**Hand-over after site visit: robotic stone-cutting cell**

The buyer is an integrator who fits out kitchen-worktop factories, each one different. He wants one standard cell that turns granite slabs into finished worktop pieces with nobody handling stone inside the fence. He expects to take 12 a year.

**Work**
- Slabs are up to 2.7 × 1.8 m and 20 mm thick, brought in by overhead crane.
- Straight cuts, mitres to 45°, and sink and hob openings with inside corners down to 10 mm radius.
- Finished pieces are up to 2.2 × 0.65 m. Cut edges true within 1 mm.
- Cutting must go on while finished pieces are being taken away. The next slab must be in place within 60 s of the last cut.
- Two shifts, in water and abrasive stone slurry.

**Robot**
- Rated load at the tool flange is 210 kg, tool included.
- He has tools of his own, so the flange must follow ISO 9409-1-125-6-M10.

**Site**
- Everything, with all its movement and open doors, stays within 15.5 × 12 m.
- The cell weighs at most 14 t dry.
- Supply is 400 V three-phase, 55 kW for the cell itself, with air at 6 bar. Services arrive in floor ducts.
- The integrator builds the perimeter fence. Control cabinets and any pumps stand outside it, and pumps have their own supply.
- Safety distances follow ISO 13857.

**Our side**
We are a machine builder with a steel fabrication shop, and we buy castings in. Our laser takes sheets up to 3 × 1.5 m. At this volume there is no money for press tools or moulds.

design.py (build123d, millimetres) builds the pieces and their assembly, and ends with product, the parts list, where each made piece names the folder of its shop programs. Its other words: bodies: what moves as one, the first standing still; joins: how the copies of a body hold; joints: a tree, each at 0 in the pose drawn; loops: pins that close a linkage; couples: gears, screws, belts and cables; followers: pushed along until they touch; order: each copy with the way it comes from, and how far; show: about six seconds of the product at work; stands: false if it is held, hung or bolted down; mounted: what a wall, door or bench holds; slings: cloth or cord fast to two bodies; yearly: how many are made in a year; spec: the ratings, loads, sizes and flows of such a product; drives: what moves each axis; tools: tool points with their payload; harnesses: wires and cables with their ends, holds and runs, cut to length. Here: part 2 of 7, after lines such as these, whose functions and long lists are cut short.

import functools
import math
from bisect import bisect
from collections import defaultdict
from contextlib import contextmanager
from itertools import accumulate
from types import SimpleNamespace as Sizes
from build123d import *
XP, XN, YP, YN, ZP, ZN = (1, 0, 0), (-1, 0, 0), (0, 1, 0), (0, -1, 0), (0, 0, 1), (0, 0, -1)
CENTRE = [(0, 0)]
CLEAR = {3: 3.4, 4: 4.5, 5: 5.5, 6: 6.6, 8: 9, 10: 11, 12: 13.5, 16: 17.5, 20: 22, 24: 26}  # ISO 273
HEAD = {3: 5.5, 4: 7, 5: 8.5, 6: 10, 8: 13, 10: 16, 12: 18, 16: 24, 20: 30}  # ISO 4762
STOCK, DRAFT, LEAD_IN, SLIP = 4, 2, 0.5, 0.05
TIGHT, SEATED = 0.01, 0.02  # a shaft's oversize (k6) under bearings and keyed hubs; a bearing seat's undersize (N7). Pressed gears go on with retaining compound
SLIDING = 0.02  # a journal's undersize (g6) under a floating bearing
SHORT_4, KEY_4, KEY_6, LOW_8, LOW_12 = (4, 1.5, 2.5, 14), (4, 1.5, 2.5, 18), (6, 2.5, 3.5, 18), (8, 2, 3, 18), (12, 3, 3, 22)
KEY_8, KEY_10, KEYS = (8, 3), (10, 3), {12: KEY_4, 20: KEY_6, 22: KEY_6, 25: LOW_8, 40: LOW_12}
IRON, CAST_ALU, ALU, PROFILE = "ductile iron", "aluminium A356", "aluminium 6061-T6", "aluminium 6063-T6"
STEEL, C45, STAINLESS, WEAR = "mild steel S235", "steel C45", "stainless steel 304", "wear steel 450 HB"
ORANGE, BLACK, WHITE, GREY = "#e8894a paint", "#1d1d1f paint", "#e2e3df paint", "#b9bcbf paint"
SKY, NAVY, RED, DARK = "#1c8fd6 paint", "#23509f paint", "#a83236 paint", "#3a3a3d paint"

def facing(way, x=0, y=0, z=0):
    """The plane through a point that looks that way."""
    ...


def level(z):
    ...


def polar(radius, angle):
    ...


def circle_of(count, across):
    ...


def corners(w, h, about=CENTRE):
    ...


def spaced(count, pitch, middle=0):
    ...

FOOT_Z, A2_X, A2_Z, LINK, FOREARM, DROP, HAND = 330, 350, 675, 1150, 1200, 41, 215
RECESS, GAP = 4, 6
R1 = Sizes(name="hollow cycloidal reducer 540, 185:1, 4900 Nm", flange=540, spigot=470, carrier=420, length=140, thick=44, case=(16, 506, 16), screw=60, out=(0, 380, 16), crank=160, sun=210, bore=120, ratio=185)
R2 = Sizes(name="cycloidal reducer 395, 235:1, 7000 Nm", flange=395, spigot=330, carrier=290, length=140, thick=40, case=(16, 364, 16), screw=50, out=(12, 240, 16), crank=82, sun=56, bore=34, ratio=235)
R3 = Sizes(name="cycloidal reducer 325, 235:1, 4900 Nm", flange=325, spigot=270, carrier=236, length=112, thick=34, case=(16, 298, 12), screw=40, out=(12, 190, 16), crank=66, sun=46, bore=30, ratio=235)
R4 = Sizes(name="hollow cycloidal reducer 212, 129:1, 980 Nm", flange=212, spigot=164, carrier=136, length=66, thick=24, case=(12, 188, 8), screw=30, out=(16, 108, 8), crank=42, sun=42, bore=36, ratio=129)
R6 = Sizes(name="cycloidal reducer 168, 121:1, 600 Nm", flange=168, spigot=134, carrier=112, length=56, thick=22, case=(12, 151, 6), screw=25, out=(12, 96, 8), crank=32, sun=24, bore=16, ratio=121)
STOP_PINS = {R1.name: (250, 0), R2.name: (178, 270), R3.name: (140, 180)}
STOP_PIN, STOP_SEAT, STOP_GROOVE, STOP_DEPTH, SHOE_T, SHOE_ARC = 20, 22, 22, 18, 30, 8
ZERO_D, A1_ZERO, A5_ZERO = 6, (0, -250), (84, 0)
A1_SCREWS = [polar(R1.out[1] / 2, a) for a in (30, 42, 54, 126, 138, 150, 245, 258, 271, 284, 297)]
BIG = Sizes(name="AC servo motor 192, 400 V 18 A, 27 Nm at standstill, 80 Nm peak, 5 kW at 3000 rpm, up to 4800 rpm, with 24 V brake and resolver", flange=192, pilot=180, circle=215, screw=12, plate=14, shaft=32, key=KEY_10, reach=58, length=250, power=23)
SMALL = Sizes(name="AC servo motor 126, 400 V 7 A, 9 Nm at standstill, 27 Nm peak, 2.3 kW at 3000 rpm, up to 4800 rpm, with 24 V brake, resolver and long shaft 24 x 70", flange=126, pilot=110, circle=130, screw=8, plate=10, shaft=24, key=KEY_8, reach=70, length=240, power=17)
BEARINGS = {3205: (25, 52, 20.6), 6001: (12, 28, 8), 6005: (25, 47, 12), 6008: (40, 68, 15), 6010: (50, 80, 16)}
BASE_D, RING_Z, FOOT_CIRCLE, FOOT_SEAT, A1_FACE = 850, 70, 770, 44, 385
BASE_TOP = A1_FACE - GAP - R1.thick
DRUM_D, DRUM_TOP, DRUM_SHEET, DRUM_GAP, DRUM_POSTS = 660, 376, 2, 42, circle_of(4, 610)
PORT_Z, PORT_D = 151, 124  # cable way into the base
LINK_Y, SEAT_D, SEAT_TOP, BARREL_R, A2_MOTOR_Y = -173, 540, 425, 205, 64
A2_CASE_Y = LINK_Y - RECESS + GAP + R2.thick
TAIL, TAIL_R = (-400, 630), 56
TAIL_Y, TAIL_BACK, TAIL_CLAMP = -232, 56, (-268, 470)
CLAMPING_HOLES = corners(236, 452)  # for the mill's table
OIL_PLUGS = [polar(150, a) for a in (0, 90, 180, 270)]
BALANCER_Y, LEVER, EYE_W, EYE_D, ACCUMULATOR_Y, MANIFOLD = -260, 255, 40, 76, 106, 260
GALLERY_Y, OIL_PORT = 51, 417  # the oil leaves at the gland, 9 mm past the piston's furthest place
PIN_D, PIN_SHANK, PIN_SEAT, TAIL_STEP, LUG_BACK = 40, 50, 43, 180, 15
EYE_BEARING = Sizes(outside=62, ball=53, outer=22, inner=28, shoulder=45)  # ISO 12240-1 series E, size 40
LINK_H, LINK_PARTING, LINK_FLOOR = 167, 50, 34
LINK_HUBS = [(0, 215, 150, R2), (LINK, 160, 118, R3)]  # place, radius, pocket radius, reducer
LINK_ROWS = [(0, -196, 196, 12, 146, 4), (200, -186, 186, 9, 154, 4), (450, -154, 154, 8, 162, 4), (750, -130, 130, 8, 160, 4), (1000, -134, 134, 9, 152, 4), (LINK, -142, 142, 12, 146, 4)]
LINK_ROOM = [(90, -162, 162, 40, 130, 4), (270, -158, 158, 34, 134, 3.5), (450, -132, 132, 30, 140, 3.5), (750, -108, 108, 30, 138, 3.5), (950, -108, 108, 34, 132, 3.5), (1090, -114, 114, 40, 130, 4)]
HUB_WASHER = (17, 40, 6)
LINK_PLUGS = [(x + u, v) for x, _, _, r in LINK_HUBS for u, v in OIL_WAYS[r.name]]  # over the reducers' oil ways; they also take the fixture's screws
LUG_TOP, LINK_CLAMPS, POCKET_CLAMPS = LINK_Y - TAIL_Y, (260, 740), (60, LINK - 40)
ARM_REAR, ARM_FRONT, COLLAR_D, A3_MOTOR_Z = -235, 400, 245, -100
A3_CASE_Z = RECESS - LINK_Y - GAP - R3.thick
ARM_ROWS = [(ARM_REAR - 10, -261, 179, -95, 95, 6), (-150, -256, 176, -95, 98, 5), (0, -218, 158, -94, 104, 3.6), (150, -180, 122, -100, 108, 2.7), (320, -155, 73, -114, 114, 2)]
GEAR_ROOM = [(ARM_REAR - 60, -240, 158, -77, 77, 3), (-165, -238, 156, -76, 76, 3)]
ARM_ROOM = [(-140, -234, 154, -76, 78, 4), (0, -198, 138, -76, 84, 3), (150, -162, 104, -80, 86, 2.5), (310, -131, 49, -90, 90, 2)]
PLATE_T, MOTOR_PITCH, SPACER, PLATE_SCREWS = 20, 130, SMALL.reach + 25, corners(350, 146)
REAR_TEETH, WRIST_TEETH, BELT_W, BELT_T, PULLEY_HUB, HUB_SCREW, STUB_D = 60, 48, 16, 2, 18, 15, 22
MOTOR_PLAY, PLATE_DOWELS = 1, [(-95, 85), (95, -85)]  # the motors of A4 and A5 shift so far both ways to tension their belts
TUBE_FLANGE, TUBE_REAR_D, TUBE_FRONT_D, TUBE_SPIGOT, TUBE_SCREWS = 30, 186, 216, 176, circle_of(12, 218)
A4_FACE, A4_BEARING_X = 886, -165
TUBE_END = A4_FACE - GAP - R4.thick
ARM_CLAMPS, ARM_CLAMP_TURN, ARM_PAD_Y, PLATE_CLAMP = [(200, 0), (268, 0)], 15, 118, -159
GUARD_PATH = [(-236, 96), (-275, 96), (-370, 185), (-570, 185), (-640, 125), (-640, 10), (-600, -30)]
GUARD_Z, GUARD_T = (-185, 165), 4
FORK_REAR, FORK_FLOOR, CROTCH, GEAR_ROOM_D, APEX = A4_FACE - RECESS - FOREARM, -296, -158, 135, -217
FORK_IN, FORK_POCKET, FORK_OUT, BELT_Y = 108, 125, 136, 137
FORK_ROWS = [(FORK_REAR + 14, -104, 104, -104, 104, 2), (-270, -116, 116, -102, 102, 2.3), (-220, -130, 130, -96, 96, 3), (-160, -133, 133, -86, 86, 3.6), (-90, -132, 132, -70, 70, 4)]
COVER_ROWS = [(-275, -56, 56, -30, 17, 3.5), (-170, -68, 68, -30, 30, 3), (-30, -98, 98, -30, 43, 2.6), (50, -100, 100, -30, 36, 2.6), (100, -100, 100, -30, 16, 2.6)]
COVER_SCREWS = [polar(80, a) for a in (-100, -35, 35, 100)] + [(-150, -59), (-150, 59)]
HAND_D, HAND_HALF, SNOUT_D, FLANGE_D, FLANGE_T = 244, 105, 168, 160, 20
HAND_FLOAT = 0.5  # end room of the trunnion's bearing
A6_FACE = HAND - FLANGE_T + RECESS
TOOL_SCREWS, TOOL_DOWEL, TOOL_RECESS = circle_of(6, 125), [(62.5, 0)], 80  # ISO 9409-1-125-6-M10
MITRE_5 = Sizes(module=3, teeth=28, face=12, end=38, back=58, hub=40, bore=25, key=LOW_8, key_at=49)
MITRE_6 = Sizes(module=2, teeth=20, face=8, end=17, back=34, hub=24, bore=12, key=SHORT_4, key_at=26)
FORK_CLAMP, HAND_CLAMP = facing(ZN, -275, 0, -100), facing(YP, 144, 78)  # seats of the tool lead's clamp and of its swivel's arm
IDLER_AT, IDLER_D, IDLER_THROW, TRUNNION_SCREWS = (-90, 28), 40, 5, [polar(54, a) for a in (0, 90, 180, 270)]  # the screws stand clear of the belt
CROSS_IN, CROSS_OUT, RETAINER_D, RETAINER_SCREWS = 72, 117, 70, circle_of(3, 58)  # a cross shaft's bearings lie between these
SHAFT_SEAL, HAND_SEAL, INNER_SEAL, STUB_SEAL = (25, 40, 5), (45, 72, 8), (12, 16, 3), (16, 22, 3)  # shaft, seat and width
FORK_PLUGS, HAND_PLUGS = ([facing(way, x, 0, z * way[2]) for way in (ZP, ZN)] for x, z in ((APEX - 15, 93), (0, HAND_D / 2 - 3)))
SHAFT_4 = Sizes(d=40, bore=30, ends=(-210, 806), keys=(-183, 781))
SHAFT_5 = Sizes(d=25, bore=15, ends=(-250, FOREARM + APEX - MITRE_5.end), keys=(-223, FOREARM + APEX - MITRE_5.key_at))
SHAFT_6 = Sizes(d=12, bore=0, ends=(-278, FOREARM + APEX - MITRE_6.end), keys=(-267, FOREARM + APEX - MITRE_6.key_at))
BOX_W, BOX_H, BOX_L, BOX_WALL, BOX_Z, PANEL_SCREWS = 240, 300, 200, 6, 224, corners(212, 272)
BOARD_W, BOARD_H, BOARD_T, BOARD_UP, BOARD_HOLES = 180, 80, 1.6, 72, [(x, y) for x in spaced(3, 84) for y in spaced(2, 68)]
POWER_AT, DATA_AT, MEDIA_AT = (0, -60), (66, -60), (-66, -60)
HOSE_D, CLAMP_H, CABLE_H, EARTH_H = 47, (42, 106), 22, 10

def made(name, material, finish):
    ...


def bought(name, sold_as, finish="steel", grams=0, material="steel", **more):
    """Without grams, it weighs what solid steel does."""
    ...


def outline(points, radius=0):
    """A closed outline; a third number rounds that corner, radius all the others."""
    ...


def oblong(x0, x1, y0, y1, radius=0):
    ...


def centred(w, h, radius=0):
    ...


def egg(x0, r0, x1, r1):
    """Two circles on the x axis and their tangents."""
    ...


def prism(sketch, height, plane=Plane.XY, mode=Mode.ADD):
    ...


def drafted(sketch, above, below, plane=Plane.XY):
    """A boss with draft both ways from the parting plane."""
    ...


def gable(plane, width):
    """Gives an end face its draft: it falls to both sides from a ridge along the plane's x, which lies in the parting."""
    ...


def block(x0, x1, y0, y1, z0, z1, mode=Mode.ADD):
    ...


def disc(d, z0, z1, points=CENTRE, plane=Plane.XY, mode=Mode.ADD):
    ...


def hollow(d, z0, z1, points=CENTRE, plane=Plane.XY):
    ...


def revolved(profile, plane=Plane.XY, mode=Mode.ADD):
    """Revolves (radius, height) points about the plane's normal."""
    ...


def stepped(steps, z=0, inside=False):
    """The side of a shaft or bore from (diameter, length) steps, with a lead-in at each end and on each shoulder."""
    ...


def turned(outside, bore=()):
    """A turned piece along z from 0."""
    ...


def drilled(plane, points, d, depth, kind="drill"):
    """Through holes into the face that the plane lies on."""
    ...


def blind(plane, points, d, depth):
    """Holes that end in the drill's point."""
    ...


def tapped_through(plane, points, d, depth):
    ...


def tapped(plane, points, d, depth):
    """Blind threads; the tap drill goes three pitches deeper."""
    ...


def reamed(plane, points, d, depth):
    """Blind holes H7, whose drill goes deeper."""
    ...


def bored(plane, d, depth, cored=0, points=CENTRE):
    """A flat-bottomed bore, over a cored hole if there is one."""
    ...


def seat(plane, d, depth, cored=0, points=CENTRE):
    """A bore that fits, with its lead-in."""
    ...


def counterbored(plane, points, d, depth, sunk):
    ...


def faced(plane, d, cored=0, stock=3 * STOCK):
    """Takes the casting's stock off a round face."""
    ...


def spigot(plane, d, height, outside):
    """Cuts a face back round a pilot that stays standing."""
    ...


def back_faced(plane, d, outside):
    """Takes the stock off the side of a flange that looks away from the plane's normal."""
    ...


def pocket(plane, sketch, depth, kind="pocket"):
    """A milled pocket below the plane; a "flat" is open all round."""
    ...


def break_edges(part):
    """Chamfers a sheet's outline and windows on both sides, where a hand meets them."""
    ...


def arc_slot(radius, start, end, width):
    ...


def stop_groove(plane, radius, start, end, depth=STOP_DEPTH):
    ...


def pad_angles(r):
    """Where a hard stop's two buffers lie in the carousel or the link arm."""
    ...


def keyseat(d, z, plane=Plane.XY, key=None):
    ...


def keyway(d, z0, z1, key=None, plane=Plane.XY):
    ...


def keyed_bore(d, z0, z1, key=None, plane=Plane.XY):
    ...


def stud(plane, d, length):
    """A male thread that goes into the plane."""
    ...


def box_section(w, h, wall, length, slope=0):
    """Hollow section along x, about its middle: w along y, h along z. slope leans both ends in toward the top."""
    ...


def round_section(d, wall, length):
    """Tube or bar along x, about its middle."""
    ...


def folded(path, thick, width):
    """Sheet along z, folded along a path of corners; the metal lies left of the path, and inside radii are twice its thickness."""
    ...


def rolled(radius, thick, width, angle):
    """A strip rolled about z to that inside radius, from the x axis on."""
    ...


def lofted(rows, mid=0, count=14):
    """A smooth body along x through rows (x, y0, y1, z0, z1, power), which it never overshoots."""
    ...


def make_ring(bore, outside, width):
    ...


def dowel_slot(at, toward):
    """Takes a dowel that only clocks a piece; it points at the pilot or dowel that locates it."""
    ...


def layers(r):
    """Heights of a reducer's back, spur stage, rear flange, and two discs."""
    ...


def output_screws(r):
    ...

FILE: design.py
@bought("A6 input gear", R6.name)
def make_a6_input_gear():
    back, spur = layers(R6)[:2]
    with BuildPart() as part:
        disc(R6.bore - 0.1, 88 - A6_FACE, -4)
        disc(R6.sun, back + 1, spur - 0.1)
        disc(12 + TIGHT, MITRE_6.end - A6_FACE, back)
        keyseat(12, MITRE_6.key_at - A6_FACE, key=SHORT_4)
    return part.part


# ---------------------------------------------------------------- servo motors: flange on z = 0, shaft up, sockets toward +y

def motor_sizes(m):
    """A width that sizes the housing's bores, the heights at which stator and brake begin and end, and one inside the resolver."""
    return m.flange - 22, -30, 95 - m.length, 80 - m.length, 45 - m.length, 25 - m.length


def motor_sockets(m):
    """Mouths of the power and the resolver socket."""
    return (0, m.flange / 2 + 14, 75 - m.length), (0, m.flange / 2 + 4, 22 - m.length)


def motor_housing(m):
    room, top, _, wall, brake, _ = motor_sizes(m)
    half, cut = m.flange / 2, m.circle / 2 ** 0.5 - m.flange / 2 - HEAD[m.screw]
    with BuildPart() as part:
        prism(centred(m.flange, m.flange, 16), -m.plate)
        prism(outline([(half, cut), (cut, half), (-cut, half), (-half, cut), (-half, -cut), (-cut, -half), (cut, -half), (half, -cut)], 4), 40 - m.length)
        revolved([(0, -m.length), (half - 12, -m.length, 8), (half - 12, 41 - m.length), (0, 41 - m.length)])
        disc(m.pilot - SLIP, 0, 3.5)
        for (x, y, z), d in zip(motor_sockets(m), (m.power, 12)):
            block(-15, 15, half - 16, y - 10, z - 15, z + 15)
            disc(d, -12, 0, plane=facing(YP, x, y, z))
        hollow(room - 8, wall + 10, top + 10)
        hollow(room - 30, brake - 35, wall)
        hollow(m.shaft + 6.1, wall, 4)
        drilled(Plane.XY, circle_of(4, m.circle), m.screw + 2 * MOTOR_PLAY, m.plate)
    return part.part


def motor_stator(m):
    room, top, bottom = motor_sizes(m)[:3]
    with BuildPart() as part:
        disc(room - 8, bottom, top)
        hollow(0.55 * room + 2, bottom, top)
    return part.part


def motor_rotor(m):
    room, top, bottom, _, _, end = motor_sizes(m)
    with BuildPart() as part:
        revolved([(0, end - 10), *stepped([(m.shaft + 6, 14 - end), (m.shaft + TIGHT, m.reach - 4)], end - 10), (0, m.reach)])
        disc(0.55 * room, bottom, top)
        disc(m.shaft + 14, bottom - 4.9, top + 9.9)
        block(0, m.shaft / 2 + m.key[1], -m.key[0] / 2, m.key[0] / 2, 10, m.reach - 3)  # key, DIN 6885
    return part.part


def motor_brake(m):
    room, _, _, top, bottom, _ = motor_sizes(m)
    with BuildPart() as part:
        disc(room - 30, bottom, top)
        hollow(m.shaft + 7, bottom, top)
    return part.part


def motor_resolver(m):
    room, *_, end = motor_sizes(m)
    with BuildPart() as part:
        disc(room - 30, end + 10, end + 14)
        disc(m.shaft + 30, end - 8, end + 10)
        hollow(m.shaft + 7, end - 8, end + 14)
    return part.part


@bought("Main motor housing", BIG.name, DARK, 6000, "aluminium")
def make_main_motor_housing():
    return motor_housing(BIG)


@bought("Main motor stator", BIG.name, "copper", 11000)
def make_main_motor_stator():
    return motor_stator(BIG)


@bought("Main motor rotor", BIG.name, "steel", 6000)
def make_main_motor_rotor():
    return motor_rotor(BIG)


@bought("Main motor brake", BIG.name, "zinc steel", 2500)
def make_main_motor_brake():
    return motor_brake(BIG)


@bought("Main motor resolver", BIG.name, "brass", 400)
def make_main_motor_resolver():
    return motor_resolver(BIG)


@bought("Wrist motor housing", SMALL.name, DARK, 2800, "aluminium")
def make_wrist_motor_housing():
    return motor_housing(SMALL)


@bought("Wrist motor stator", SMALL.name, "copper", 5000)
def make_wrist_motor_stator():
    return motor_stator(SMALL)


@bought("Wrist motor rotor", SMALL.name, "steel", 3000)
def make_wrist_motor_rotor():
    return motor_rotor(SMALL)


@bought("Wrist motor brake", SMALL.name, "zinc steel", 1100)
def make_wrist_motor_brake():
    return motor_brake(SMALL)


@bought("Wrist motor resolver", SMALL.name, "brass", 250)
def make_wrist_motor_resolver():
    return motor_resolver(SMALL)


# ---------------------------------------------------------------- base and carousel

@functools.cache
def base_casting():
    r, top = BASE_D / 2, BASE_TOP + STOCK
    with BuildPart() as part:
        revolved([(0, -STOCK), (r, -STOCK), (r - 2, RING_Z - 14, 10), (DRUM_D / 2 + 12, RING_Z, 30), (288, RING_Z, 8), (274, top), (0, top)])
    return part.part


@functools.cache
def base_core():
    neck = R1.spigot / 2 - STOCK
    with BuildPart() as part:
        revolved([(0, -50), (352, -50), (354, -STOCK), (348, RING_Z - 22, 12), (275, RING_Z - 20, 12), (263, BASE_TOP - 66, 12), (neck, BASE_TOP - 42, 6), (neck - 3, BASE_TOP + 50), (0, BASE_TOP + 50)])
        disc(PORT_D, 240, 300, plane=facing(XN, z=PORT_Z))
    return part.part


@made("Base", IRON, ORANGE)
def make_base():
    with BuildPart() as part:
        add(base_casting())
        add(base_core(), mode=Mode.SUBTRACT)
        faced(facing(ZN), BASE_D + 4, 700, STOCK)
        faced(level(BASE_TOP), 556, 450, STOCK + 2)
        seat(level(BASE_TOP), R1.spigot, 48, R1.spigot - 3 * STOCK)
        tapped(level(BASE_TOP), circle_of(*R1.case[:2]), R1.case[2], 35)
        bored(level(RING_Z), 56, RING_Z - FOOT_SEAT, points=circle_of(8, FOOT_CIRCLE))
        drilled(level(FOOT_SEAT), circle_of(8, FOOT_CIRCLE), CLEAR[24], FOOT_SEAT)
        tapped_through(level(RING_Z), DRUM_POSTS, 8, 23)
    return part.part


@made("Drum", STEEL, BLACK)
def make_drum():
    with BuildPart() as part:
        rolled(DRUM_D / 2 - DRUM_SHEET, DRUM_SHEET, DRUM_TOP - RING_Z, 360 - DRUM_GAP)
    return part.part


@made("Drum ring", STEEL, BLACK)
def make_drum_ring():
    with BuildPart() as part:
        disc(DRUM_D, 0, 3)
        hollow(R1.flange + 8, 0, 3)
        drilled(level(3), DRUM_POSTS, CLEAR[8], 3)
    return part.part


def spacer_bolt(length):
    with BuildPart() as part:
        with BuildSketch():
            RegularPolygon(6.5, 6, major_radius=False)
        extrude(amount=length)
        stud(Plane.XY, 8, 14)
        tapped(level(length), CENTRE, 8, 18)
    return part.part


@bought("Spacer bolt", "spacer bolt M8 x 306, male and female", "zinc steel")
def make_spacer_bolt():
    return spacer_bolt(DRUM_TOP - RING_Z)


@functools.cache
def carousel_casting():
    low = A1_FACE - RECESS - 5.9
    with BuildPart() as part:
        disc(SEAT_D, low, SEAT_TOP + 6)
        gable(facing(ZN, z=low), SEAT_D + 4)
        gable(level(SEAT_TOP + 6), SEAT_D + 4)
        drafted(outline([(78, 410), (222, 410), (420, 505), (A2_X, A2_Z), (192, 775), (100, 570)], 12), -A2_CASE_Y - 12, A2_MOTOR_Y - 14, Plane.XZ)
        revolved([(0, -A2_MOTOR_Y - STOCK), (160, -A2_MOTOR_Y - STOCK), (BARREL_R, -A2_MOTOR_Y + 12, 20), (BARREL_R + 2, 0), (BARREL_R - 3, STOCK - A2_CASE_Y), (0, STOCK - A2_CASE_Y)], facing(YN, A2_X, 0, A2_Z))
        drafted(outline([(-125, 405), (-185, 545), (-320, 676), (TAIL[0], 676), (TAIL[0] - 20, 595), (-235, 405)], 14), 150, TAIL_BACK, Plane.XZ)
        revolved([(0, -66), (TAIL_R - 2, -66, 8), (TAIL_R, 0), (TAIL_R - 6, STOCK - TAIL_Y), (0, STOCK - TAIL_Y)], facing(YN, TAIL[0], 0, TAIL[1]))
    return part.part


@functools.cache
def carousel_core():
    r, pilot = R2.spigot / 2 - STOCK, BIG.pilot / 2 - 2 * STOCK
    with BuildPart() as part:
        revolved([(0, -130), (pilot, -130), (pilot, 22 - A2_MOTOR_Y), (r + 20, 28 - A2_MOTOR_Y, 20), (r + 20, 70, 10), (r, 90), (r, 200), (0, 200)], facing(YN, A2_X, 0, A2_Z))
        disc(R1.bore, A1_FACE - 70, SEAT_TOP + 60)
        prism(outline([(-175, 455), (-205, 532), (-310, 636), (-345, 575), (-228, 455)], 16), 360, facing(YN, y=130))  # fork-lift pocket
        prism(outline([(102, 440), (240, 440), (380, 510), (A2_X, A2_Z), (195, 730), (118, 565)], 12), 118, facing(YN, y=32))
        revolved([(0, -130), (32, -130), (32, TAIL_STEP), (22, TAIL_STEP), (22, 280), (0, 280)], facing(YN, TAIL[0], 0, TAIL[1]))
    return part.part


@made("Carousel", IRON, ORANGE)
def make_carousel():
    under, top, case, motor, tail = facing(ZN, z=A1_FACE - RECESS), facing(ZP, 0, R1.crank, SEAT_TOP), facing(YN, A2_X, A2_CASE_Y, A2_Z), facing(YP, A2_X, A2_MOTOR_Y, A2_Z), facing(YN, TAIL[0], TAIL_Y, TAIL[1])
    with BuildPart() as part:
        add(carousel_casting())
        add(carousel_core(), mode=Mode.SUBTRACT)
        faced(under, SEAT_D + 4, R1.bore - 4, STOCK + 2)
        seat(under, R1.carrier, RECESS, R1.bore - 4)
        stop_groove(under, STOP_PINS[R1.name][0], 0, 360)
        stop_groove(under.offset(-STOP_DEPTH), STOP_PINS[R1.name][0], *pad_angles(R1), SHOE_T - 1 - STOP_DEPTH)
        drilled(facing(ZN, *A1_ZERO, under.origin.Z + STOP_DEPTH), CENTRE, 10, 34, "ream")
        drilled(under.offset(6), CLAMPING_HOLES, CLEAR[6], SEAT_TOP - A1_FACE + 16)
        for way in (YP, YN):
            pocket(facing(way, 0, way[1] * SEAT_D / 2, SEAT_TOP + 12), centred(380, 24, 11), 55)
        pocket(top.offset(10), centred(BIG.flange + 4, BIG.flange + 4, 16), 10)
        seat(top, BIG.pilot, RECESS)
        bored(facing(ZN, 0, R1.crank, A1_FACE), 54, SEAT_TOP - A1_FACE - RECESS + 1)
        counterbored(level(SEAT_TOP + 6), A1_SCREWS, 16, SEAT_TOP + 6 - A1_FACE, 23)
        faced(case, 2 * BARREL_R + 6, R2.spigot - 12, STOCK)
        seat(case, R2.spigot, 50, R2.spigot - 2 * STOCK)
        tapped(case, circle_of(*R2.case[:2]), 16, 30)
        faced(motor, 276, BIG.pilot - 20, STOCK)
        seat(motor, BIG.pilot, RECESS, BIG.pilot - 4 * STOCK)
        for plane in (top, motor):
            tapped(plane, circle_of(4, BIG.circle), BIG.screw, 19)
        tapped_through(motor.offset(STOCK), OIL_PLUGS, 8, 34)
        faced(tail, 2 * TAIL_R, 0, STOCK)
        seat(tail, PIN_SHANK, PIN_SEAT + 2, 44)
        tapped(facing(YP, TAIL_CLAMP[0], TAIL_BACK, TAIL_CLAMP[1]), CENTRE, 10, 16)
    return part.part


@made("Drag shoe", STEEL, "zinc steel")
def make_drag_shoe():
    radius = STOP_PINS[R1.name][0]
    return plate(Pos(radius, 0) * arc_slot(radius, 180 - SHOE_ARC / 2, 180 + SHOE_ARC / 2, STOP_GROOVE - 0.2), SHOE_T)


# ---------------------------------------------------------------- counterbalance: along x from the eye's centre

# Charged to 42 bar with the link arm upright; at 85 degrees it has 95 bar, pulls with 27 kN, and takes 6600 Nm off A2.
BALANCER = "hydropneumatic counterbalance cylinder 70/36 x 300, 250 bar, with a sealed spherical plain bearing GE 40 UK-2RS (hard chrome on PTFE fabric) in each eye"


def eye_seat():
    """A bearing's outer ring is drawn in one with the eye that it is pressed into."""
    Sphere(EYE_BEARING.ball / 2 + SLIP, mode=Mode.SUBTRACT)
    for side in (-1, 1):
        hollow(EYE_BEARING.outside, side * EYE_BEARING.outer / 2, side * EYE_W)


@bought("Balancer barrel", BALANCER, BLACK)
def make_balancer_barrel():
    with BuildPart() as part:
        disc(104, -EYE_W / 2, EYE_W / 2)
        block(30, 70, -30, 30, -EYE_W / 2, EYE_W / 2)
        revolved([(0, 66), (42, 66, 6), (42, 380), (47, 380), (47, 440, 4), (0, 440)], facing(XP))
        block(MANIFOLD, MANIFOLD + 50, -ACCUMULATOR_Y - 22, ACCUMULATOR_Y + 22, -22, 22)
        disc(22, MANIFOLD, 432, [(-GALLERY_Y, 0), (GALLERY_Y, 0)], facing(XP))
        hollow(70, 74, 424, plane=facing(XP))
        hollow(36.1, 424, 440, plane=facing(XP))
        eye_seat()
        hollow(12, -GALLERY_Y, GALLERY_Y, plane=facing(YP, OIL_PORT))
        for side in (-1, 1):
            hollow(13, MANIFOLD + 13, OIL_PORT + 7, [(side * GALLERY_Y, 0)], facing(XP))
            hollow(10, side * GALLERY_Y, side * ACCUMULATOR_Y, plane=facing(YP, MANIFOLD + 22))
        hollow(4, 30, 43, plane=facing(YN, 77))  # breather of the dry side
        tapped(facing(XN, MANIFOLD), [(-ACCUMULATOR_Y, 0), (ACCUMULATOR_Y, 0)], 20, 16)
    return part.part


@bought("Balancer rod", BALANCER, "chrome")
def make_balancer_rod():
    with BuildPart() as part:
        disc(EYE_D, -EYE_W / 2, EYE_W / 2)
        disc(36, 25, 390, plane=facing(XN))
        disc(69.9, 385, 415, plane=facing(XN))
        eye_seat()
    return part.part


@bought("Eye bearing inner", BALANCER)
def make_eye_bearing_inner():
    with BuildPart() as part:
        disc(EYE_BEARING.outside, -EYE_BEARING.inner / 2, EYE_BEARING.inner / 2)
        Sphere(EYE_BEARING.ball / 2, mode=Mode.INTERSECT)
        hollow(PIN_D, -EYE_W, EYE_W)
    return part.part


@bought("Accumulator", "diaphragm accumulator 0.75 l, 250 bar", BLACK, 3600)
def make_accumulator():
    with BuildPart() as part:
        revolved([(0, 0), (19, 0), (19, 18), (60, 22, 40), (60, 168, 46), (12, 170), (12, 184), (0, 184)])
        stud(Plane.XY, 20, 14)
        hollow(10, -14, 30)
    return part.part


@made("Balancer pin", C45, "steel")
def make_balancer_pin():  # its washer clamps the bearing's inner ring against the shoulder
    shoulder = TAIL_Y - BALANCER_Y - EYE_BEARING.inner / 2
    steps = [(PIN_SHANK + 0.05, PIN_SEAT), (60, 6), (EYE_BEARING.shoulder, shoulder - 6), (PIN_D + TIGHT, EYE_BEARING.inner - 0.2)]
    with BuildPart() as part:
        turned(steps)
        for end in (facing(ZN), level(sum(length for _, length in steps))):
            tapped(end, CENTRE, 12, 26)
    return part.part


@made("Pin washer", STEEL, BLACK)
def make_pin_washer():
    with BuildPart() as part:
        disc(58, 0, 6)
        drilled(level(6), CENTRE, CLEAR[12], 6)
    return part.part


# ---------------------------------------------------------------- link arm and forearm

@functools.cache
def link_casting():
    with BuildPart() as part:
        lofted(LINK_ROWS, LINK_PARTING)
        for x, r, _, _ in LINK_HUBS:
            revolved([(0, -STOCK), (r - 2, -STOCK), (r, LINK_PARTING - 1), (r - 5, LINK_H, 10), (0, LINK_H)], Plane((x, 0, 0), x_dir=XP if x else XN))
        revolved([(0, LUG_BACK), (48, LUG_BACK, 8), (50, LINK_PARTING), (49, LUG_TOP + STOCK), (0, LUG_TOP + STOCK)], facing(ZP, y=LEVER))
        drafted(outline([(-105, 170), (95, 170), (36, LEVER + 22), (-36, LEVER + 22)], 6), 6, 26, level(LINK_PARTING))
        for x in LINK_CLAMPS:
            revolved([(0, 145), (26, 145), (20, LINK_H, 3), (0, LINK_H)], facing(ZP, x))
    return part.part


@functools.cache
def link_core():
    with BuildPart() as part:
        lofted(LINK_ROOM, 88)
        for x, hub, r, _ in LINK_HUBS:
            revolved([(0, LINK_FLOOR + 3), (hub - 26, LINK_FLOOR + 3, 8), (hub - 28, LINK_H - 30, 6), (r, LINK_H - 24, 4), (r, LINK_H), (r - 3, LINK_H + 60), (0, LINK_H + 60)], Plane((x, 0, 0), x_dir=XP if x else XN))
    return part.part


@made("Link arm", CAST_ALU, ORANGE)
def make_link_arm():
    with BuildPart() as part:
        add(link_casting())
        add(link_core(), mode=Mode.SUBTRACT)
        for x, r, _, reducer in LINK_HUBS:
            faced(facing(ZN, x), 2 * r + 4, 0, STOCK + 2)
            seat(facing(ZN, x), reducer.carrier, RECESS)
            stop_groove(facing(ZN, x), STOP_PINS[reducer.name][0], *(-a for a in pad_angles(reducer)[::-1]))
            reamed(facing(YN, x, -r, 27), CENTRE, ZERO_D, 11)
            bored(facing(ZP, x, 0, LINK_FLOOR + 4), HUB_WASHER[1] + 2, 4, points=output_screws(reducer))
            drilled(facing(ZP, x, 0, LINK_FLOOR), output_screws(reducer), CLEAR[16], LINK_FLOOR - RECESS)
        faced(facing(ZP, 0, LEVER, LUG_TOP), 76, 0, STOCK)
        seat(facing(ZP, 0, LEVER, LUG_TOP), PIN_SHANK, LUG_TOP - LUG_BACK + 1)
        tapped(level(LINK_H), [(x, 0) for x in LINK_CLAMPS], 10, 16)
        tapped(level(LINK_FLOOR + 3), [(x, 0) for x in POCKET_CLAMPS], 10, 16)
        tapped_through(level(LINK_FLOOR + 3), LINK_PLUGS, 8, LINK_FLOOR + 3 + STOCK)
        blind(facing(ZN, z=-STOCK), [(x, -y) for x, y in LINK_PLUGS], 14, 16)
    return part.part


@bought("Hub washer", "heavy washer DIN 7349 17 x 40 x 6, hardened")
def make_hub_washer():
    return make_ring(*HUB_WASHER)


@functools.cache
def arm_casting():
    with BuildPart() as part:
        lofted(ARM_ROWS)
        gable(facing(XN, ARM_REAR - 5), 260)
        revolved([(0, -60), (140, -60, 20), (168, -1), (163, A3_CASE_Z + STOCK), (0, A3_CASE_Z + STOCK)], Plane((0, 0, 0), x_dir=YN))
        revolved([(0, 300), (COLLAR_D / 2 - 4, 306), (COLLAR_D / 2, 316, 6), (COLLAR_D / 2, ARM_FRONT + 8), (0, ARM_FRONT + 8)], Plane((0, -DROP, 0), x_dir=ZN, z_dir=XP))
        gable(facing(XP, ARM_FRONT + 5), 260)
        drafted(centred(BIG.flange + 14, BIG.flange + 14, 22), 0, STOCK - A3_MOTOR_Z - 50, level(-50))
        drafted(oblong(165, 290, 50, ARM_PAD_Y + STOCK, 8), 24, 24)
    return part.part


@functools.cache
def arm_core():
    neck = R3.spigot / 2 - STOCK
    with BuildPart() as part:
        lofted(GEAR_ROOM, count=2)
        lofted(ARM_ROOM, -10)
        disc(56, -200, -100, plane=facing(XP, y=-DROP))
        disc(TUBE_SPIGOT - 2 * STOCK, 290, ARM_FRONT + 70, plane=facing(XP, y=-DROP))
        revolved([(0, -30), (124, -30), (146, 4, 20), (146, A3_CASE_Z - 44, 6), (neck, A3_CASE_Z - 38), (neck, A3_CASE_Z + 60), (0, A3_CASE_Z + 60)], Plane((0, 0, 0), x_dir=YN))
        disc(BIG.pilot - 4 * STOCK, A3_MOTOR_Z - 60, 12)
    return part.part


@made("Arm housing", CAST_ALU, ORANGE)
def make_arm_housing():
    case, motor, front, rear, pad = level(A3_CASE_Z), facing(ZN, z=A3_MOTOR_Z), facing(XP, ARM_FRONT, -DROP), facing(XN, ARM_REAR, -DROP), facing(YP, y=ARM_PAD_Y)
    with BuildPart() as part:
        add(arm_casting())
        add(arm_core(), mode=Mode.SUBTRACT)
        faced(case, 336, R3.spigot - 12, STOCK)
        seat(case, R3.spigot, R3.length - GAP - R3.thick + 2, R3.spigot - 2 * STOCK)
        tapped(case, circle_of(*R3.case[:2]), 12, 24)
        faced(motor, 280, BIG.pilot - 20, STOCK)
        seat(motor, BIG.pilot, RECESS, BIG.pilot - 4 * STOCK)
        tapped(motor, circle_of(4, BIG.circle), BIG.screw, 19)
        faced(front, COLLAR_D + 4, TUBE_SPIGOT - 12, 2 * STOCK)
        seat(front, TUBE_SPIGOT, 6, TUBE_SPIGOT - 2 * STOCK)
        tapped(front, TUBE_SCREWS, 10, 24)
        pocket(rear.offset(2 * STOCK), centred(450, 200), 2 * STOCK, "flat")
        tapped(rear, PLATE_SCREWS, 10, 22)
        reamed(rear, PLATE_DOWELS, 10, 14)
        seat(facing(XN, A4_BEARING_X, -DROP), BEARINGS[6008][1] - SEATED, BEARINGS[6008][2], 56)
        pocket(pad.offset(STOCK + 1), oblong(180, 295, -30, 30, 11), STOCK + 1)
        tapped(pad, ARM_CLAMPS, 10, 16)
    return part.part


@functools.cache
def tube_casting():
    flange = ARM_FRONT + TUBE_FLANGE
    with BuildPart() as part:
        disc(COLLAR_D, ARM_FRONT - 12, flange + 8, plane=facing(XP))
        gable(facing(XN, ARM_FRONT - 10), 260)
        gable(facing(XP, flange + 5), 260)
        revolved([(0, flange - 6), (TUBE_REAR_D / 2 + 5, flange - 6), (TUBE_REAR_D / 2, flange + 14), (TUBE_FRONT_D / 2 - 3, TUBE_END - 40), (TUBE_FRONT_D / 2, TUBE_END - 34), (TUBE_FRONT_D / 2, TUBE_END + 8), (0, TUBE_END + 8)], facing(XP))
        gable(facing(XP, TUBE_END + 5), 260)
    return part.part


@functools.cache
def tube_core():
    neck = R4.spigot / 2 - STOCK
    with BuildPart() as part:
        revolved([(0, ARM_FRONT - 90), (neck, ARM_FRONT - 90), (neck, ARM_FRONT + 50), (90, TUBE_END - 70, 20), (neck, TUBE_END - 38), (neck, TUBE_END + 90), (0, TUBE_END + 90)], facing(XP))
    return part.part


@made("Arm tube", CAST_ALU, ORANGE)
def make_arm_tube():
    front = facing(XP, TUBE_END)
    with BuildPart() as part:
        add(tube_casting())
        add(tube_core(), mode=Mode.SUBTRACT)
        faced(facing(XN, ARM_FRONT - 5), COLLAR_D + 4, 150, 2 * STOCK)
        spigot(facing(XN, ARM_FRONT - 5), TUBE_SPIGOT - 3 * SLIP, 5, COLLAR_D + 4)
        back_faced(facing(XN, ARM_FRONT + TUBE_FLANGE), TUBE_REAR_D + 11, COLLAR_D + 4)
        drilled(facing(XN, ARM_FRONT), TUBE_SCREWS, CLEAR[10], TUBE_FLANGE)
        faced(front, TUBE_FRONT_D + 4, 150, 2 * STOCK)
        seat(front, R4.spigot, 52, R4.spigot - 2 * STOCK)
        tapped(front, circle_of(*R4.case[:2]), 8, 18)
    return part.part


@made("Motor plate", ALU, ORANGE)
def make_motor_plate():
    motors, (hole, slot) = [(x, 0) for x in spaced(3, MOTOR_PITCH)], PLATE_DOWELS
    with BuildPart() as part:
        prism(centred(440, 192, 48), PLATE_T)
        seat(level(PLATE_T), SMALL.pilot, PLATE_T)
        seat(level(PLATE_T), SMALL.pilot + 4 * MOTOR_PLAY, PLATE_T, points=motors[::2])
        drilled(level(PLATE_T), [hole], 10, PLATE_T, "ream")
        pocket(level(PLATE_T), dowel_slot(slot, hole), PLATE_T)
        tapped_through(level(PLATE_T), [(x + u, v) for x, _ in motors for u, v in circle_of(4, SMALL.circle)], SMALL.screw, PLATE_T)
        drilled(level(PLATE_T), PLATE_SCREWS, CLEAR[10], PLATE_T)
        tapped(facing(YP, 0, 96, PLATE_T / 2), motors, 6, 14)
        tapped(facing(YP, PLATE_CLAMP, 96, PLATE_T / 2), CENTRE, 6, 12)
    return part.part


@made("Motor spacer", ALU, DARK)
def make_motor_spacer():
    with BuildPart() as part:
        prism(centred(SMALL.flange, SMALL.flange, 16), SPACER + 3, level(-3))
        spigot(facing(ZN, z=-3), SMALL.pilot - 3 * SLIP, 3, 180)
        seat(level(SPACER), SMALL.pilot, RECESS)
        bored(level(SPACER - RECESS), 60, SPACER)
        drilled(level(SPACER), circle_of(4, SMALL.circle), CLEAR[SMALL.screw], SPACER)
        drilled(facing(YN, 0, -SMALL.flange / 2, 45), CENTRE, 12, 36)  # way to the coupling's set screw
    return part.part


@made("Motor guard", STEEL, DARK)
def make_motor_guard():
    with BuildPart() as part:
        folded(GUARD_PATH[::-1], GUARD_T, GUARD_Z[1] - GUARD_Z[0])
        drilled(facing(YP, ARM_REAR - PLATE_T / 2, 96 + GUARD_T, -DROP - GUARD_Z[0]), [(0, z) for z in spaced(3, MOTOR_PITCH)], CLEAR[6], GUARD_T)
    return part.part


@made("Guard lid", STEEL, DARK)
def make_guard_lid():
    with BuildPart() as part:
        prism(outline([*GUARD_PATH[1:], (-540, 96, 50)], 4), 2)
    return part.part


@bought("Shaft coupling", "rigid shaft coupling, bores 24 and 12 with keyways")
def make_shaft_coupling():
    with BuildPart() as part:
        turned([(40, 42), (28, 22)], [(SMALL.shaft + SLIP, 39), (12 + SLIP, 25)])
        keyway(SMALL.shaft, 0, 39, SMALL.key)
        keyway(12, 39, 64)
        tapped_through(facing(XN, -20, 0, 18), CENTRE, 6, 9)
        tapped_through(facing(XN, -14, 0, 52), CENTRE, 6, 10)
    return part.part


def long_shaft(shaft):
    """Along x about its middle, with its keyseats toward +y; gives its end faces."""
    length, d = shaft.ends[1] - shaft.ends[0], shaft.d + TIGHT
    round_section(d, shaft.bore and (d - shaft.bore) / 2, length)
    for x, key in zip(shaft.keys, (None, SHORT_4 if shaft is SHAFT_6 else None)):
        keyseat(shaft.d, x - sum(shaft.ends) / 2, facing(XP), key)
    return [facing(way, way[0] * length / 2) for way in (XP, XN)]

@made("A4 shaft", STEEL, "steel")
def make_a4_shaft():
    with BuildPart() as part:
        for end in long_shaft(SHAFT_4):
            seat(end, 32, 12)  # HK2512
    return part.part


@made("A5 shaft", STEEL, "steel")
def make_a5_shaft():
    with BuildPart() as part:
        for end in long_shaft(SHAFT_5):
            reamed(end, CENTRE, 16, 10 + INNER_SEAL[2] * (end.z_dir.X > 0))  # HK1210, and a seal at the front
    return part.part


@made("A6 shaft", C45, "steel")
def make_a6_shaft():
    with BuildPart() as part:
        long_shaft(SHAFT_6)
    return part.part


@bought("Outer thrust washer", "bronze thrust washer 25 x 40 x 1.9", "bronze", material="bronze")
def make_outer_thrust_washer():
    return make_ring(25.1, 40, 1.9)


@bought("Inner thrust washer", "bronze thrust washer 12 x 24 x 3.9", "bronze", material="bronze")
def make_inner_thrust_washer():
    return make_ring(12.1, 24, 3.9)


@bought("Outer needle bearing", "drawn cup needle bearing HK2512")
def make_outer_needle_bearing():
    return make_ring(25 + SLIP, 32.05, 12)  # a drawn cup is oversize until it is pressed in


@bought("Inner needle bearing", "drawn cup needle bearing HK1210")
def make_inner_needle_bearing():
    return make_ring(12 + SLIP, 16.04, 10)


@bought("Inner steady bush", "bronze bush 12 x 15 x 20", "bronze", material="bronze")
def make_inner_steady_bush():
    return make_ring(12.2, 14.7, 20)  # rubbed down to slide into the drawn tube


@bought("Outer steady bush", "bronze bush 25 x 30 x 20", "bronze", material="bronze")
def make_outer_steady_bush():
    return make_ring(25.2, 29.7, 20)


def lip_seal(shaft, outside, width):
    """At its free sizes: the lip lies inside the shaft's diameter, and the jacket outside the seat's."""
    lip, heel, jacket = shaft / 2 - 0.3, shaft / 2 + 0.4, outside / 2 + 0.1
    with BuildPart() as part:
        revolved([(heel, 0), (jacket, 0), (jacket, width), (heel, width), (lip, width - 0.5), (lip, width - 1.5)])
    return part.part


@bought("Shaft seal", "lip seal DIN 3760 A 25 x 40 x 5", "black rubber", 8, "rubber NBR")
def make_shaft_seal():
    return lip_seal(*SHAFT_SEAL)


@bought("Hand seal", "lip seal DIN 3760 A 45 x 72 x 8", "black rubber", 30, "rubber NBR")
def make_hand_seal():
    return lip_seal(*HAND_SEAL)


@bought("Inner shaft seal", "lip seal G 12 x 16 x 3", "black rubber", 1, "rubber NBR")
def make_inner_shaft_seal():
    return lip_seal(*INNER_SEAL)


@bought("Trunnion seal", "lip seal G 16 x 22 x 3", "black rubber", 2, "rubber NBR")
def make_trunnion_seal():
    return lip_seal(*STUB_SEAL)


# ---------------------------------------------------------------- wrist

def oil_ports(planes, wall):
    for plane in planes:
        bored(plane.offset(8), 24, 8)
        tapped_through(plane, CENTRE, 10, wall)


@functools.cache
def fork_casting():
    side = FORK_OUT + STOCK + 2
    with BuildPart() as part:
        lofted(FORK_ROWS)
        revolved([(0, FORK_REAR - 8), (TUBE_FRONT_D / 2, FORK_REAR - 8), (TUBE_FRONT_D / 2, FORK_REAR + 18), (90, FORK_REAR + 40), (0, FORK_REAR + 40)], Plane((0, 0, 0), x_dir=ZN, z_dir=XP))
        prism(egg(APEX, 56, 0, 94), 2 * side, facing(YN, y=side))
        for plane in (facing(YP, y=side - 1), facing(YN, y=1 - side), facing(XN, FORK_REAR - 5)):
            gable(plane, 260)
    return part.part


@functools.cache
def fork_core():
    inner = FORK_IN - STOCK
    with BuildPart() as part:
        prism(outline([(CROTCH, -76), (CROTCH, 76), (CROTCH - 56, 150), (150, 150), (150, -150), (CROTCH - 56, -150)]), 2 * inner, facing(YN, y=inner))
        prism(outline([(CROTCH - 60, -70), (CROTCH, -80, 30), (-125, -inner, 30), (160, -inner), (160, inner), (-125, inner, 30), (CROTCH, 80, 30), (CROTCH - 60, 70)]), 400, level(-200), Mode.INTERSECT)
        disc(GEAR_ROOM_D - 5, FORK_FLOOR, CROTCH + 1, plane=facing(XP))
        disc(34, -170, 170, plane=facing(YP, APEX))
        for x, length, width in ((FORK_FLOOR, 44, 180), (APEX + 34, 14, 216)):
            prism(centred(width, 84, 30), length, facing(XP, x))
    return part.part


@made("Fork", CAST_ALU, ORANGE)
def make_fork():
    rear, (_, bearing, width) = facing(XN, FORK_REAR), BEARINGS[6005]
    with BuildPart() as part:
        add(fork_casting())
        add(fork_core(), mode=Mode.SUBTRACT)
        faced(rear, TUBE_FRONT_D + 4, 0, 2 * STOCK)
        seat(rear, R4.carrier, RECESS)
        seat(rear.offset(-RECESS), bearing - SEATED, width)
        seat(rear.offset(-RECESS - width), SHAFT_SEAL[1], FORK_FLOOR - FORK_REAR - RECESS - width + 1)
        drilled(rear.offset(-RECESS), output_screws(R4), CLEAR[8], FORK_FLOOR - FORK_REAR - RECESS)
        seat(facing(XP, CROTCH), GEAR_ROOM_D, 10, GEAR_ROOM_D - 5)
        for way in (ZP, ZN):
            pocket(facing(way, z=96 * way[2]), oblong(-136, 110, -FORK_IN, FORK_IN, 12), 96.5, "wall")
        for way in (YP, YN):
            side, floor = facing(way, y=FORK_OUT * way[1]), facing(way, APEX, FORK_POCKET * way[1])
            pocket(side.offset(2 * STOCK), oblong(-280, 100, -100, 100), 2 * STOCK, "flat")
            pocket(side, egg(APEX, 43, 0, 68), FORK_OUT - FORK_POCKET)
            bored(floor, RETAINER_D + 1, FORK_POCKET - CROSS_OUT, 34)
            seat(floor.offset(CROSS_OUT - FORK_POCKET), bearing - SEATED, CROSS_OUT - CROSS_IN, 34)
            tapped(floor.offset(CROSS_OUT - FORK_POCKET), RETAINER_SCREWS, 4, 9)
            seat(floor.offset(CROSS_IN - FORK_POCKET), SHAFT_SEAL[1], SHAFT_SEAL[2] + 0.5, 34)
            tapped(side, COVER_SCREWS, 6, 17)
            tapped_through(floor, [(IDLER_AT[0] - IDLER_THROW - APEX, IDLER_AT[1])], 8, FORK_POCKET - FORK_IN + STOCK)
        reamed(facing(ZP, FORK_REAR + 9, 0, TUBE_FRONT_D / 2), CENTRE, ZERO_D, 10)
        drilled(facing(YP, y=FORK_OUT), [A5_ZERO], ZERO_D, FORK_OUT - FORK_IN + STOCK, "ream")
        bored(FORK_CLAMP.offset(10), 42, 10)
        tapped(FORK_CLAMP, CENTRE, 6, 12)
        oil_ports(FORK_PLUGS, 29)
        left, right = facing(YP, y=FORK_POCKET), facing(YN, y=-FORK_POCKET)
        seat(left, BEARINGS[3205][1] - SEATED, FORK_POCKET - FORK_IN + 1)
        counterbored(left, output_screws(R4), 8, FORK_POCKET - FORK_IN, 8)
        bored(right, 126, 6)
        seat(right.offset(-6), 58, FORK_POCKET - FORK_IN - 5)
        tapped_through(right.offset(-6), TRUNNION_SCREWS, 6, FORK_POCKET - FORK_IN - 6 + STOCK)
    return part.part


@functools.cache
def cover_casting():
    with BuildPart() as part:
        lofted(COVER_ROWS, -STOCK)
        extrude(level(-STOCK) * egg(APEX, 56, 0, 94), 60, taper=2 * DRAFT, mode=Mode.INTERSECT)
    return part.part


@functools.cache
def cover_core():
    with BuildPart() as part:
        extrude(level(-STOCK) * egg(-110, 36, 0, 56), 26, taper=30)
        drafted(egg(-110, 36, 0, 56), 0, 25, level(-STOCK))
    return part.part


@made("Belt cover", CAST_ALU, ORANGE)
def make_belt_cover():
    with BuildPart() as part:
        add(cover_casting())
        add(cover_core(), mode=Mode.SUBTRACT)
        pocket(facing(ZN, z=-2 * STOCK), oblong(-280, 100, -100, 100), 2 * STOCK, "flat")
        pocket(facing(ZN), egg(APEX, 43, 0, 66), 13)
        counterbored(level(34), COVER_SCREWS, 6, 34, 24)
    return part.part


@functools.cache
def hand_casting():
    end, side = A6_FACE - GAP - R6.thick, HAND_HALF + 5
    with BuildPart() as part:
        revolved([(0, -side - 2), (HAND_D / 2 - 24, -side - 2), (HAND_D / 2, -side + 28, 30), (HAND_D / 2, side + 2), (0, side + 2)], Plane((0, 0, 0), x_dir=XN, z_dir=YP))
        revolved([(0, 0), (SNOUT_D / 2 - 4, 0), (SNOUT_D / 2 - 4, end - 34), (SNOUT_D / 2, end - 24), (SNOUT_D / 2, end + 8), (0, end + 8)], facing(XP))
        for plane in (facing(YP, y=side), facing(YN, y=-side), facing(XP, end + 5)):
            gable(plane, 260)
    return part.part


@functools.cache
def hand_core():
    with BuildPart() as part:
        revolved([(0, -170), (32, -170), (32, -81), (104, -80, 24), (104, 36, 10), (R4.spigot / 2 - STOCK, 44), (R4.spigot / 2 - STOCK, 82), (100, 82), (100, 170), (0, 170)], facing(YP))
        hollow(92, 74, 120, plane=facing(XP))
        revolved([(0, 92), (31, 92), (31, 120), (R6.spigot / 2 - STOCK, 120, 6), (R6.spigot / 2 - STOCK, 260), (0, 260)], facing(XP))
    return part.part


@made("Hand", CAST_ALU, ORANGE)
def make_hand():
    left, right, front = facing(YP, y=HAND_HALF), facing(YN, y=-HAND_HALF), facing(XP, A6_FACE - GAP - R6.thick)
    case = facing(YP, y=FORK_IN - GAP - R4.thick)
    with BuildPart() as part:
        add(hand_casting())
        add(hand_core(), mode=Mode.SUBTRACT)
        faced(left, HAND_D + 4, 196, 2 * STOCK)
        bored(left, R4.flange + 2, HAND_HALF - case.origin.Y, R4.spigot - 2 * STOCK)
        seat(case, R4.spigot, 40, R4.spigot - 2 * STOCK)
        tapped(case, circle_of(*R4.case[:2]), 8, 18)
        faced(right, HAND_D, 60, 2 * STOCK)
        seat(right, BEARINGS[6010][1] - SEATED, BEARINGS[6010][2], 64)
        seat(right.offset(-BEARINGS[6010][2]), HAND_SEAL[1], HAND_SEAL[2] + 1, 64)
        faced(front, SNOUT_D + 4, 120, 2 * STOCK)
        seat(front, R6.spigot, 31, R6.spigot - 2 * STOCK)
        bored(facing(XP, 93), 58, 5)
        seat(facing(XP, 88), BEARINGS[6001][1] - SEATED, BEARINGS[6001][2])
        bored(facing(XP, 80), 23, 9)
        tapped(front, circle_of(*R6.case[:2]), 6, 14)
        bored(HAND_CLAMP.offset(7), 42, 7)
        tapped_through(HAND_CLAMP, CENTRE, 10, 16)
        oil_ports(HAND_PLUGS, 16)
    return part.part


@made("Tool flange", C45, "blackened steel")
def make_tool_flange():
    with BuildPart() as part:
        turned([(FLANGE_D, FLANGE_T)], [(R6.carrier, RECESS), (40, FLANGE_T - RECESS - 8), (TOOL_RECESS, 8)])
        counterbored(level(FLANGE_T), output_screws(R6), 8, FLANGE_T - RECESS, 8.5)
        tapped_through(level(FLANGE_T), TOOL_SCREWS, 10, FLANGE_T)
        drilled(level(FLANGE_T), TOOL_DOWEL, 10, FLANGE_T, "ream")
        reamed(facing(YP, 0, FLANGE_D / 2, FLANGE_T / 2), CENTRE, ZERO_D, 6)  # ends short of the tool screw behind it
    return part.part


@made("Trunnion", C45, "steel")
def make_trunnion():
    """The A5 reducer locates the hand, so this side floats: the journal slides into its bearing with mounting paste, and the shoulder stands clear of it."""
    (bore, _, width), (_, small, thin) = BEARINGS[6010], BEARINGS[6001]
    with BuildPart() as part:
        turned([(124, 6), (58 - SLIP, FORK_POCKET - 6 - HAND_HALF - HAND_FLOAT), (bore - SLIDING, width + HAND_FLOAT), (HAND_SEAL[0], 49)], [(small - SEATED, thin), (STUB_SEAL[1], 85 - 2 * thin), (small - SEATED, thin)])
        drilled(level(6), TRUNNION_SCREWS, CLEAR[6], 6)
    return part.part


def cross_shaft(m):
    """From the mitre gear, through two bearings, to the pulley."""
    journal, first, last = 25 + TIGHT, CROSS_IN + BEARINGS[6005][2], CROSS_OUT - BEARINGS[6005][2]
    gear_seat = [(12 + TIGHT, m.back + 1 - m.end), (journal, first - m.back - 1)] if m.bore == 12 else [(journal, first - m.end)]
    with BuildPart() as part:
        turned([*gear_seat, (30, last - first), (journal, BELT_Y - 10 - last), (STUB_D + TIGHT, 20)])
        keyseat(m.bore, m.key_at - m.end, key=m.key)
        keyseat(STUB_D, BELT_Y - m.end)
    return part.part


@made("A5 cross shaft", C45, "steel")
def make_a5_cross_shaft():
    return cross_shaft(MITRE_5)


@made("A6 cross shaft", C45, "steel")
def make_a6_cross_shaft():
    return cross_shaft(MITRE_6)


@made("Bearing retainer", STEEL, "zinc steel")
def make_bearing_retainer():  # takes the mitre gear's thrust
    with BuildPart() as part:
        disc(RETAINER_D, 0, 3)
        hollow(41, 0, 3)
        drilled(level(3), RETAINER_SCREWS, CLEAR[4], 3)
    return part.part


@made("Trunnion shaft", C45, "steel")
def make_trunnion_shaft():
    with BuildPart() as part:
        turned([(12 + TIGHT, 48 - MITRE_6.end), (STUB_SEAL[0], 69), (12 + TIGHT, 30)])
        keyseat(12, MITRE_6.key_at - MITRE_6.end, key=SHORT_4)
        keyseat(12, BELT_Y - MITRE_6.end)
    return part.part


@bought("Gear sleeve", "spacer sleeve 12 x 16 x 6")
def make_gear_sleeve():
    return make_ring(12.1, 16, 6)


def mitre_gear(m):
    """The pitch cones meet at the origin; the first tooth lies over the x axis. The step in its bore bears on the shaft's end."""
    r, half = m.module * m.teeth / 2, math.pi * m.module / 4
    near, slant = 1 - m.face / (r * 2 ** 0.5), m.module / 2 ** 0.5
    flank = [(-1.6, 1.3), (0, 0.94), (1, 0.38)]  # height in modules, and share of half a pitch
    with BuildPart() as part:
        root = (r - 1.25 * slant, r + 1.25 * slant)
        revolved([(m.bore / 2 - 2, root[1] * near), (root[0] * near, root[1] * near), root, (root[0] - 2, root[1] + 2), (m.hub / 2, root[1] + 2), (m.hub / 2, m.back), (m.bore / 2 - 2, m.back)])
        keyed_bore(m.bore, m.end, m.back)
        heel = [Vector(r + h * slant, side * w * half, r - h * slant) for side in (-1, 1) for h, w in flank[::-side]]
        tooth = Solid.make_loft([Wire.make_polygon([p * f for p in heel]) for f in (0.995, near + 0.01)], True)
        with PolarLocations(0, m.teeth):
            add(tooth)
    return part.part


@bought("Large mitre gear", "hardened mitre gear, module 3, 28 teeth, bore 25 H7 with keyway")
def make_large_mitre_gear():
    return mitre_gear(MITRE_5)


@bought("Small mitre gear", "hardened mitre gear, module 2, 20 teeth, bore 12 H7 with keyway")
def make_small_mitre_gear():
    return mitre_gear(MITRE_6)


def pulley_d(teeth):
    return round(teeth * 5 / math.pi - 1.2, 1)


def belt_pulley(teeth, bore, key=None, hub=0, flanged=True, play=SLIP):
    """Its teeth lie about z = 0, and its hub, which takes the set screw, above them."""
    d = pulley_d(teeth)
    with BuildPart() as part:
        disc(d, -10, 10)
        with BuildSketch(level(-10)):
            with PolarLocations(d / 2, teeth):
                Rectangle(2.4, 2.6)
        extrude(amount=20, mode=Mode.SUBTRACT)
        for z in (-10, 8.5) * flanged:
            disc(d + 6, z, z + 1.5)
        if hub:
            disc(hub, 10, 10 + PULLEY_HUB)
        keyed_bore(bore + play, -10, 10 + PULLEY_HUB, key or KEYS[bore])
        tapped_through(facing(YN, 0, -(hub or d) / 2, HUB_SCREW if hub else 0), CENTRE, 6, ((hub or d) - bore) / 2 + 1)
    return part.part


def endless(centres, wheel, thick, width):
    """A belt or chain round two like wheels on the x axis."""
    with BuildPart() as part:
        with BuildSketch():
            SlotCenterToCenter(centres, wheel + 2 * thick)
            SlotCenterToCenter(centres, wheel, mode=Mode.SUBTRACT)
        extrude(amount=width / 2, both=True)
    return part.part


@bought("Belt pulley", "toothed pulley 16 AT5, 48 teeth, bore 22 H7 with keyway")
def make_belt_pulley():
    return belt_pulley(WRIST_TEETH, STUB_D)


@bought("Trunnion pulley", "toothed pulley 16 AT5, 48 teeth, bore 12 H7 with keyway")
def make_trunnion_pulley():
    return belt_pulley(WRIST_TEETH, 12)


@bought("Motor pulley", "toothed pulley 16 AT5, 60 teeth, without flanges, bore 24 H7 with keyway")
def make_motor_pulley():  # pressed on, with the shaft under all of its length
    return belt_pulley(REAR_TEETH, SMALL.shaft, SMALL.key, 42, flanged=False, play=0)


@bought("Shaft pulley", "toothed pulley 16 AT5, 60 teeth, bore 25 H7 with keyway")
def make_shaft_pulley():
    return belt_pulley(REAR_TEETH, SHAFT_5.d, hub=42)


@bought("A4 pulley", "toothed pulley 16 AT5, 60 teeth, bore 40 H7 with keyway")
def make_a4_pulley():
    return belt_pulley(REAR_TEETH, SHAFT_4.d, hub=58)


@bought("Wrist belt", "toothed belt 16 AT5, 675 long", "black rubber", 38, "rubber")
def make_wrist_belt():
    """Round both pulleys, and over the tension roller between them."""
    def loop(over):
        r = pulley_d(WRIST_TEETH) / 2 + over
        wheels = [(Vector(), r), (Vector(IDLER_AT), IDLER_D / 2 + over), (Vector(APEX, 0), r)]
        leaves = [math.degrees(math.atan2((q - p).Y, (q - p).X) - math.acos((a - b) / (q - p).length)) for (p, a), (q, b) in zip(wheels, wheels[1:] + wheels[:1])]
        wraps = [[p + polar(radius, leaves[k - 1] + (leaves[k] - leaves[k - 1]) % 360 * share) for share in (0, 0.5, 1)] for k, (p, radius) in enumerate(wheels)]
        return Face(Wire([edge for k, wrap in enumerate(wraps) for edge in (Edge.make_line(wraps[k - 1][2], wrap[0]), Edge.make_three_point_arc(*wrap))]))
    with BuildPart() as part:
        prism(loop(BELT_T), BELT_W, level(-BELT_W / 2))
        prism(loop(0), BELT_W, level(-BELT_W / 2), Mode.SUBTRACT)
    return part.part


@bought("Motor belt", "toothed belt 16 AT5, 560 long", "black rubber", 31, "rubber")
def make_motor_belt():
    return endless(MOTOR_PITCH, pulley_d(REAR_TEETH), BELT_T, BELT_W)


IDLER = "belt tension roller 40 x 20 on ball bearings, with eccentric hub"


@bought("Idler hub", IDLER)
def make_idler_hub():  # turned about its screw, it takes up 2 mm of belt
    with BuildPart() as part:
        disc(28, 0, 22)
        disc(32, 8, 16)
        counterbored(level(22), [(-IDLER_THROW, 0)], 8, 22, 9)
    return part.part


@bought("Idler wheel", IDLER)
def make_idler_wheel():
    with BuildPart() as part:
        disc(IDLER_D, 2, 22)
        hollow(28.1, 2, 22)
        hollow(32.1, 7.9, 16.1)
    return part.part


@bought("Gear room cap", "sealing end cap 135 x 10", DARK, 140)
def make_gear_room_cap():
    with BuildPart() as part:
        disc(GEAR_ROOM_D + 0.08, -10, 0)
        hollow(GEAR_ROOM_D - 5, -10, -2)
    return part.part


# ---------------------------------------------------------------- plain lengths and plates

def beam(w, h, wall, length, slope=0):
    with BuildPart() as part:
        box_section(w, h, wall, length, slope)
    return part.part


def plate(sketch, thick, handled=False):
    with BuildPart() as part:
        prism(sketch, thick)
        if handled:
            break_edges(part)
    return part.part


def folded_sheet(path, thick, width, handled=False):
    with BuildPart() as part:
        folded(path, thick, width)
        if handled:
            break_edges(part)
    return part.part


# ---------------------------------------------------------------- junction box

@made("Junction box", STEEL, BLACK)
def make_junction_box():
    with BuildPart() as part:
        box_section(BOX_W, BOX_H, BOX_WALL, BOX_L)
        tapped_through(facing(ZN, BOX_L / 2 - 18, 0, -BOX_H / 2), CENTRE, 6, BOX_WALL)
    return part.part


@made("Box frame", STEEL, BLACK)
def make_box_frame():
    with BuildPart() as part:
        prism(centred(BOX_W, BOX_H, 2 * BOX_WALL), 6)
        prism(centred(BOX_W - 56, BOX_H - 56, 12), 6, mode=Mode.SUBTRACT)
        tapped_through(level(6), PANEL_SCREWS, 6, 6)
    return part.part


@made("Connector panel", STEEL, ORANGE)
def make_connector_panel():
    with BuildPart() as part:
        prism(centred(BOX_W, BOX_H, 2 * BOX_WALL), 4)
        drilled(level(4), PANEL_SCREWS, CLEAR[6], 4)
        tapped_through(level(4), [(x, y + BOARD_UP) for x, y in BOARD_HOLES], 3, 4)
        for at, d in ((POWER_AT, 58), (DATA_AT, 23), (MEDIA_AT, 40)):
            drilled(level(4), [at], d + 1, 4)
            tapped_through(level(4), socket_screws(d, at), 4, 4)
    return part.part


def socket_screws(d, at=(0, 0)):
    return corners(d + 5, d + 5, [at])


def panel_socket(d):
    with BuildPart() as part:
        prism(centred(d + 15, d + 15, 4), 3)
        disc(d, -20, 24)
        drilled(level(3), socket_screws(d), CLEAR[4], 3)
    return part.part


@bought("Motor socket", "panel socket M58, 36 poles and earth, 630 V 30 A", "zinc steel", 420, "zinc")
def make_motor_socket():
    return panel_socket(58)


@bought("Signal socket", "panel socket M23, 12 poles, 8 A", "zinc steel", 70, "zinc")
def make_signal_socket():
    return panel_socket(23)


@bought("Media socket", "hybrid panel socket M40, 4 poles 8 A and one air coupling", "zinc steel", 190, "zinc")
def make_media_socket():
    return panel_socket(40)


@bought("Earth stud", "weld-on earthing stud M8 with collar, nut and washers", "zinc steel")
def make_earth_stud():
    with BuildPart() as part:
        disc(20, 0, EARTH_H)
        disc(8, EARTH_H, EARTH_H + 14)
        with BuildSketch(level(EARTH_H + 3)):
            RegularPolygon(6.5, 6, major_radius=False)
        extrude(amount=6.5)
    return part.part


@made("Resolver board", "FR4", "green plastic")
def make_resolver_board():
    with BuildPart() as part:
        prism(centred(BOARD_W, BOARD_H), BOARD_T)
        drilled(level(BOARD_T), BOARD_HOLES, 3.2, BOARD_T)
    return part.part


@bought("Board spacer", "spacer bolt M3 x 12, male and female", "brass", material="brass")
def make_board_spacer():
    with BuildPart() as part:
        with BuildSketch():
            RegularPolygon(2.75, 6, major_radius=False)
        extrude(amount=12)
        stud(Plane.XY, 3, 4)
        tapped(level(12), CENTRE, 3, 7)
    return part.part


def hose_clamp(bores, heights, wall=8, thread=(6, 8)):
    """Rings along x on one stud."""
    with BuildPart() as part:
        block(-15, 15, -13, 13, 0, heights[-1])
        for bore, h in zip(bores, heights):
            revolved([(bore / 2, -15, 0.4 * wall), (bore / 2 + wall, -15), (bore / 2 + wall, 15), (bore / 2, 15, 0.4 * wall)], facing(XP, z=h))
            hollow(bore, -15, 15, plane=facing(XP, z=h))
        stud(Plane.XY, *thread)
    return part.part


@bought("Hose clamp", "hinged conduit clamp 47 with M10 stud", "#232325 plastic", 110, "PA6")
def make_hose_clamp():
    return hose_clamp([HOSE_D], CLAMP_H[:1], thread=(10, 14))


@bought("Twin clamp", "hinged twin conduit clamp 47 with M10 stud", "#232325 plastic", 190, "PA6")
def make_twin_clamp():
    return hose_clamp([HOSE_D] * 2, CLAMP_H, thread=(10, 14))
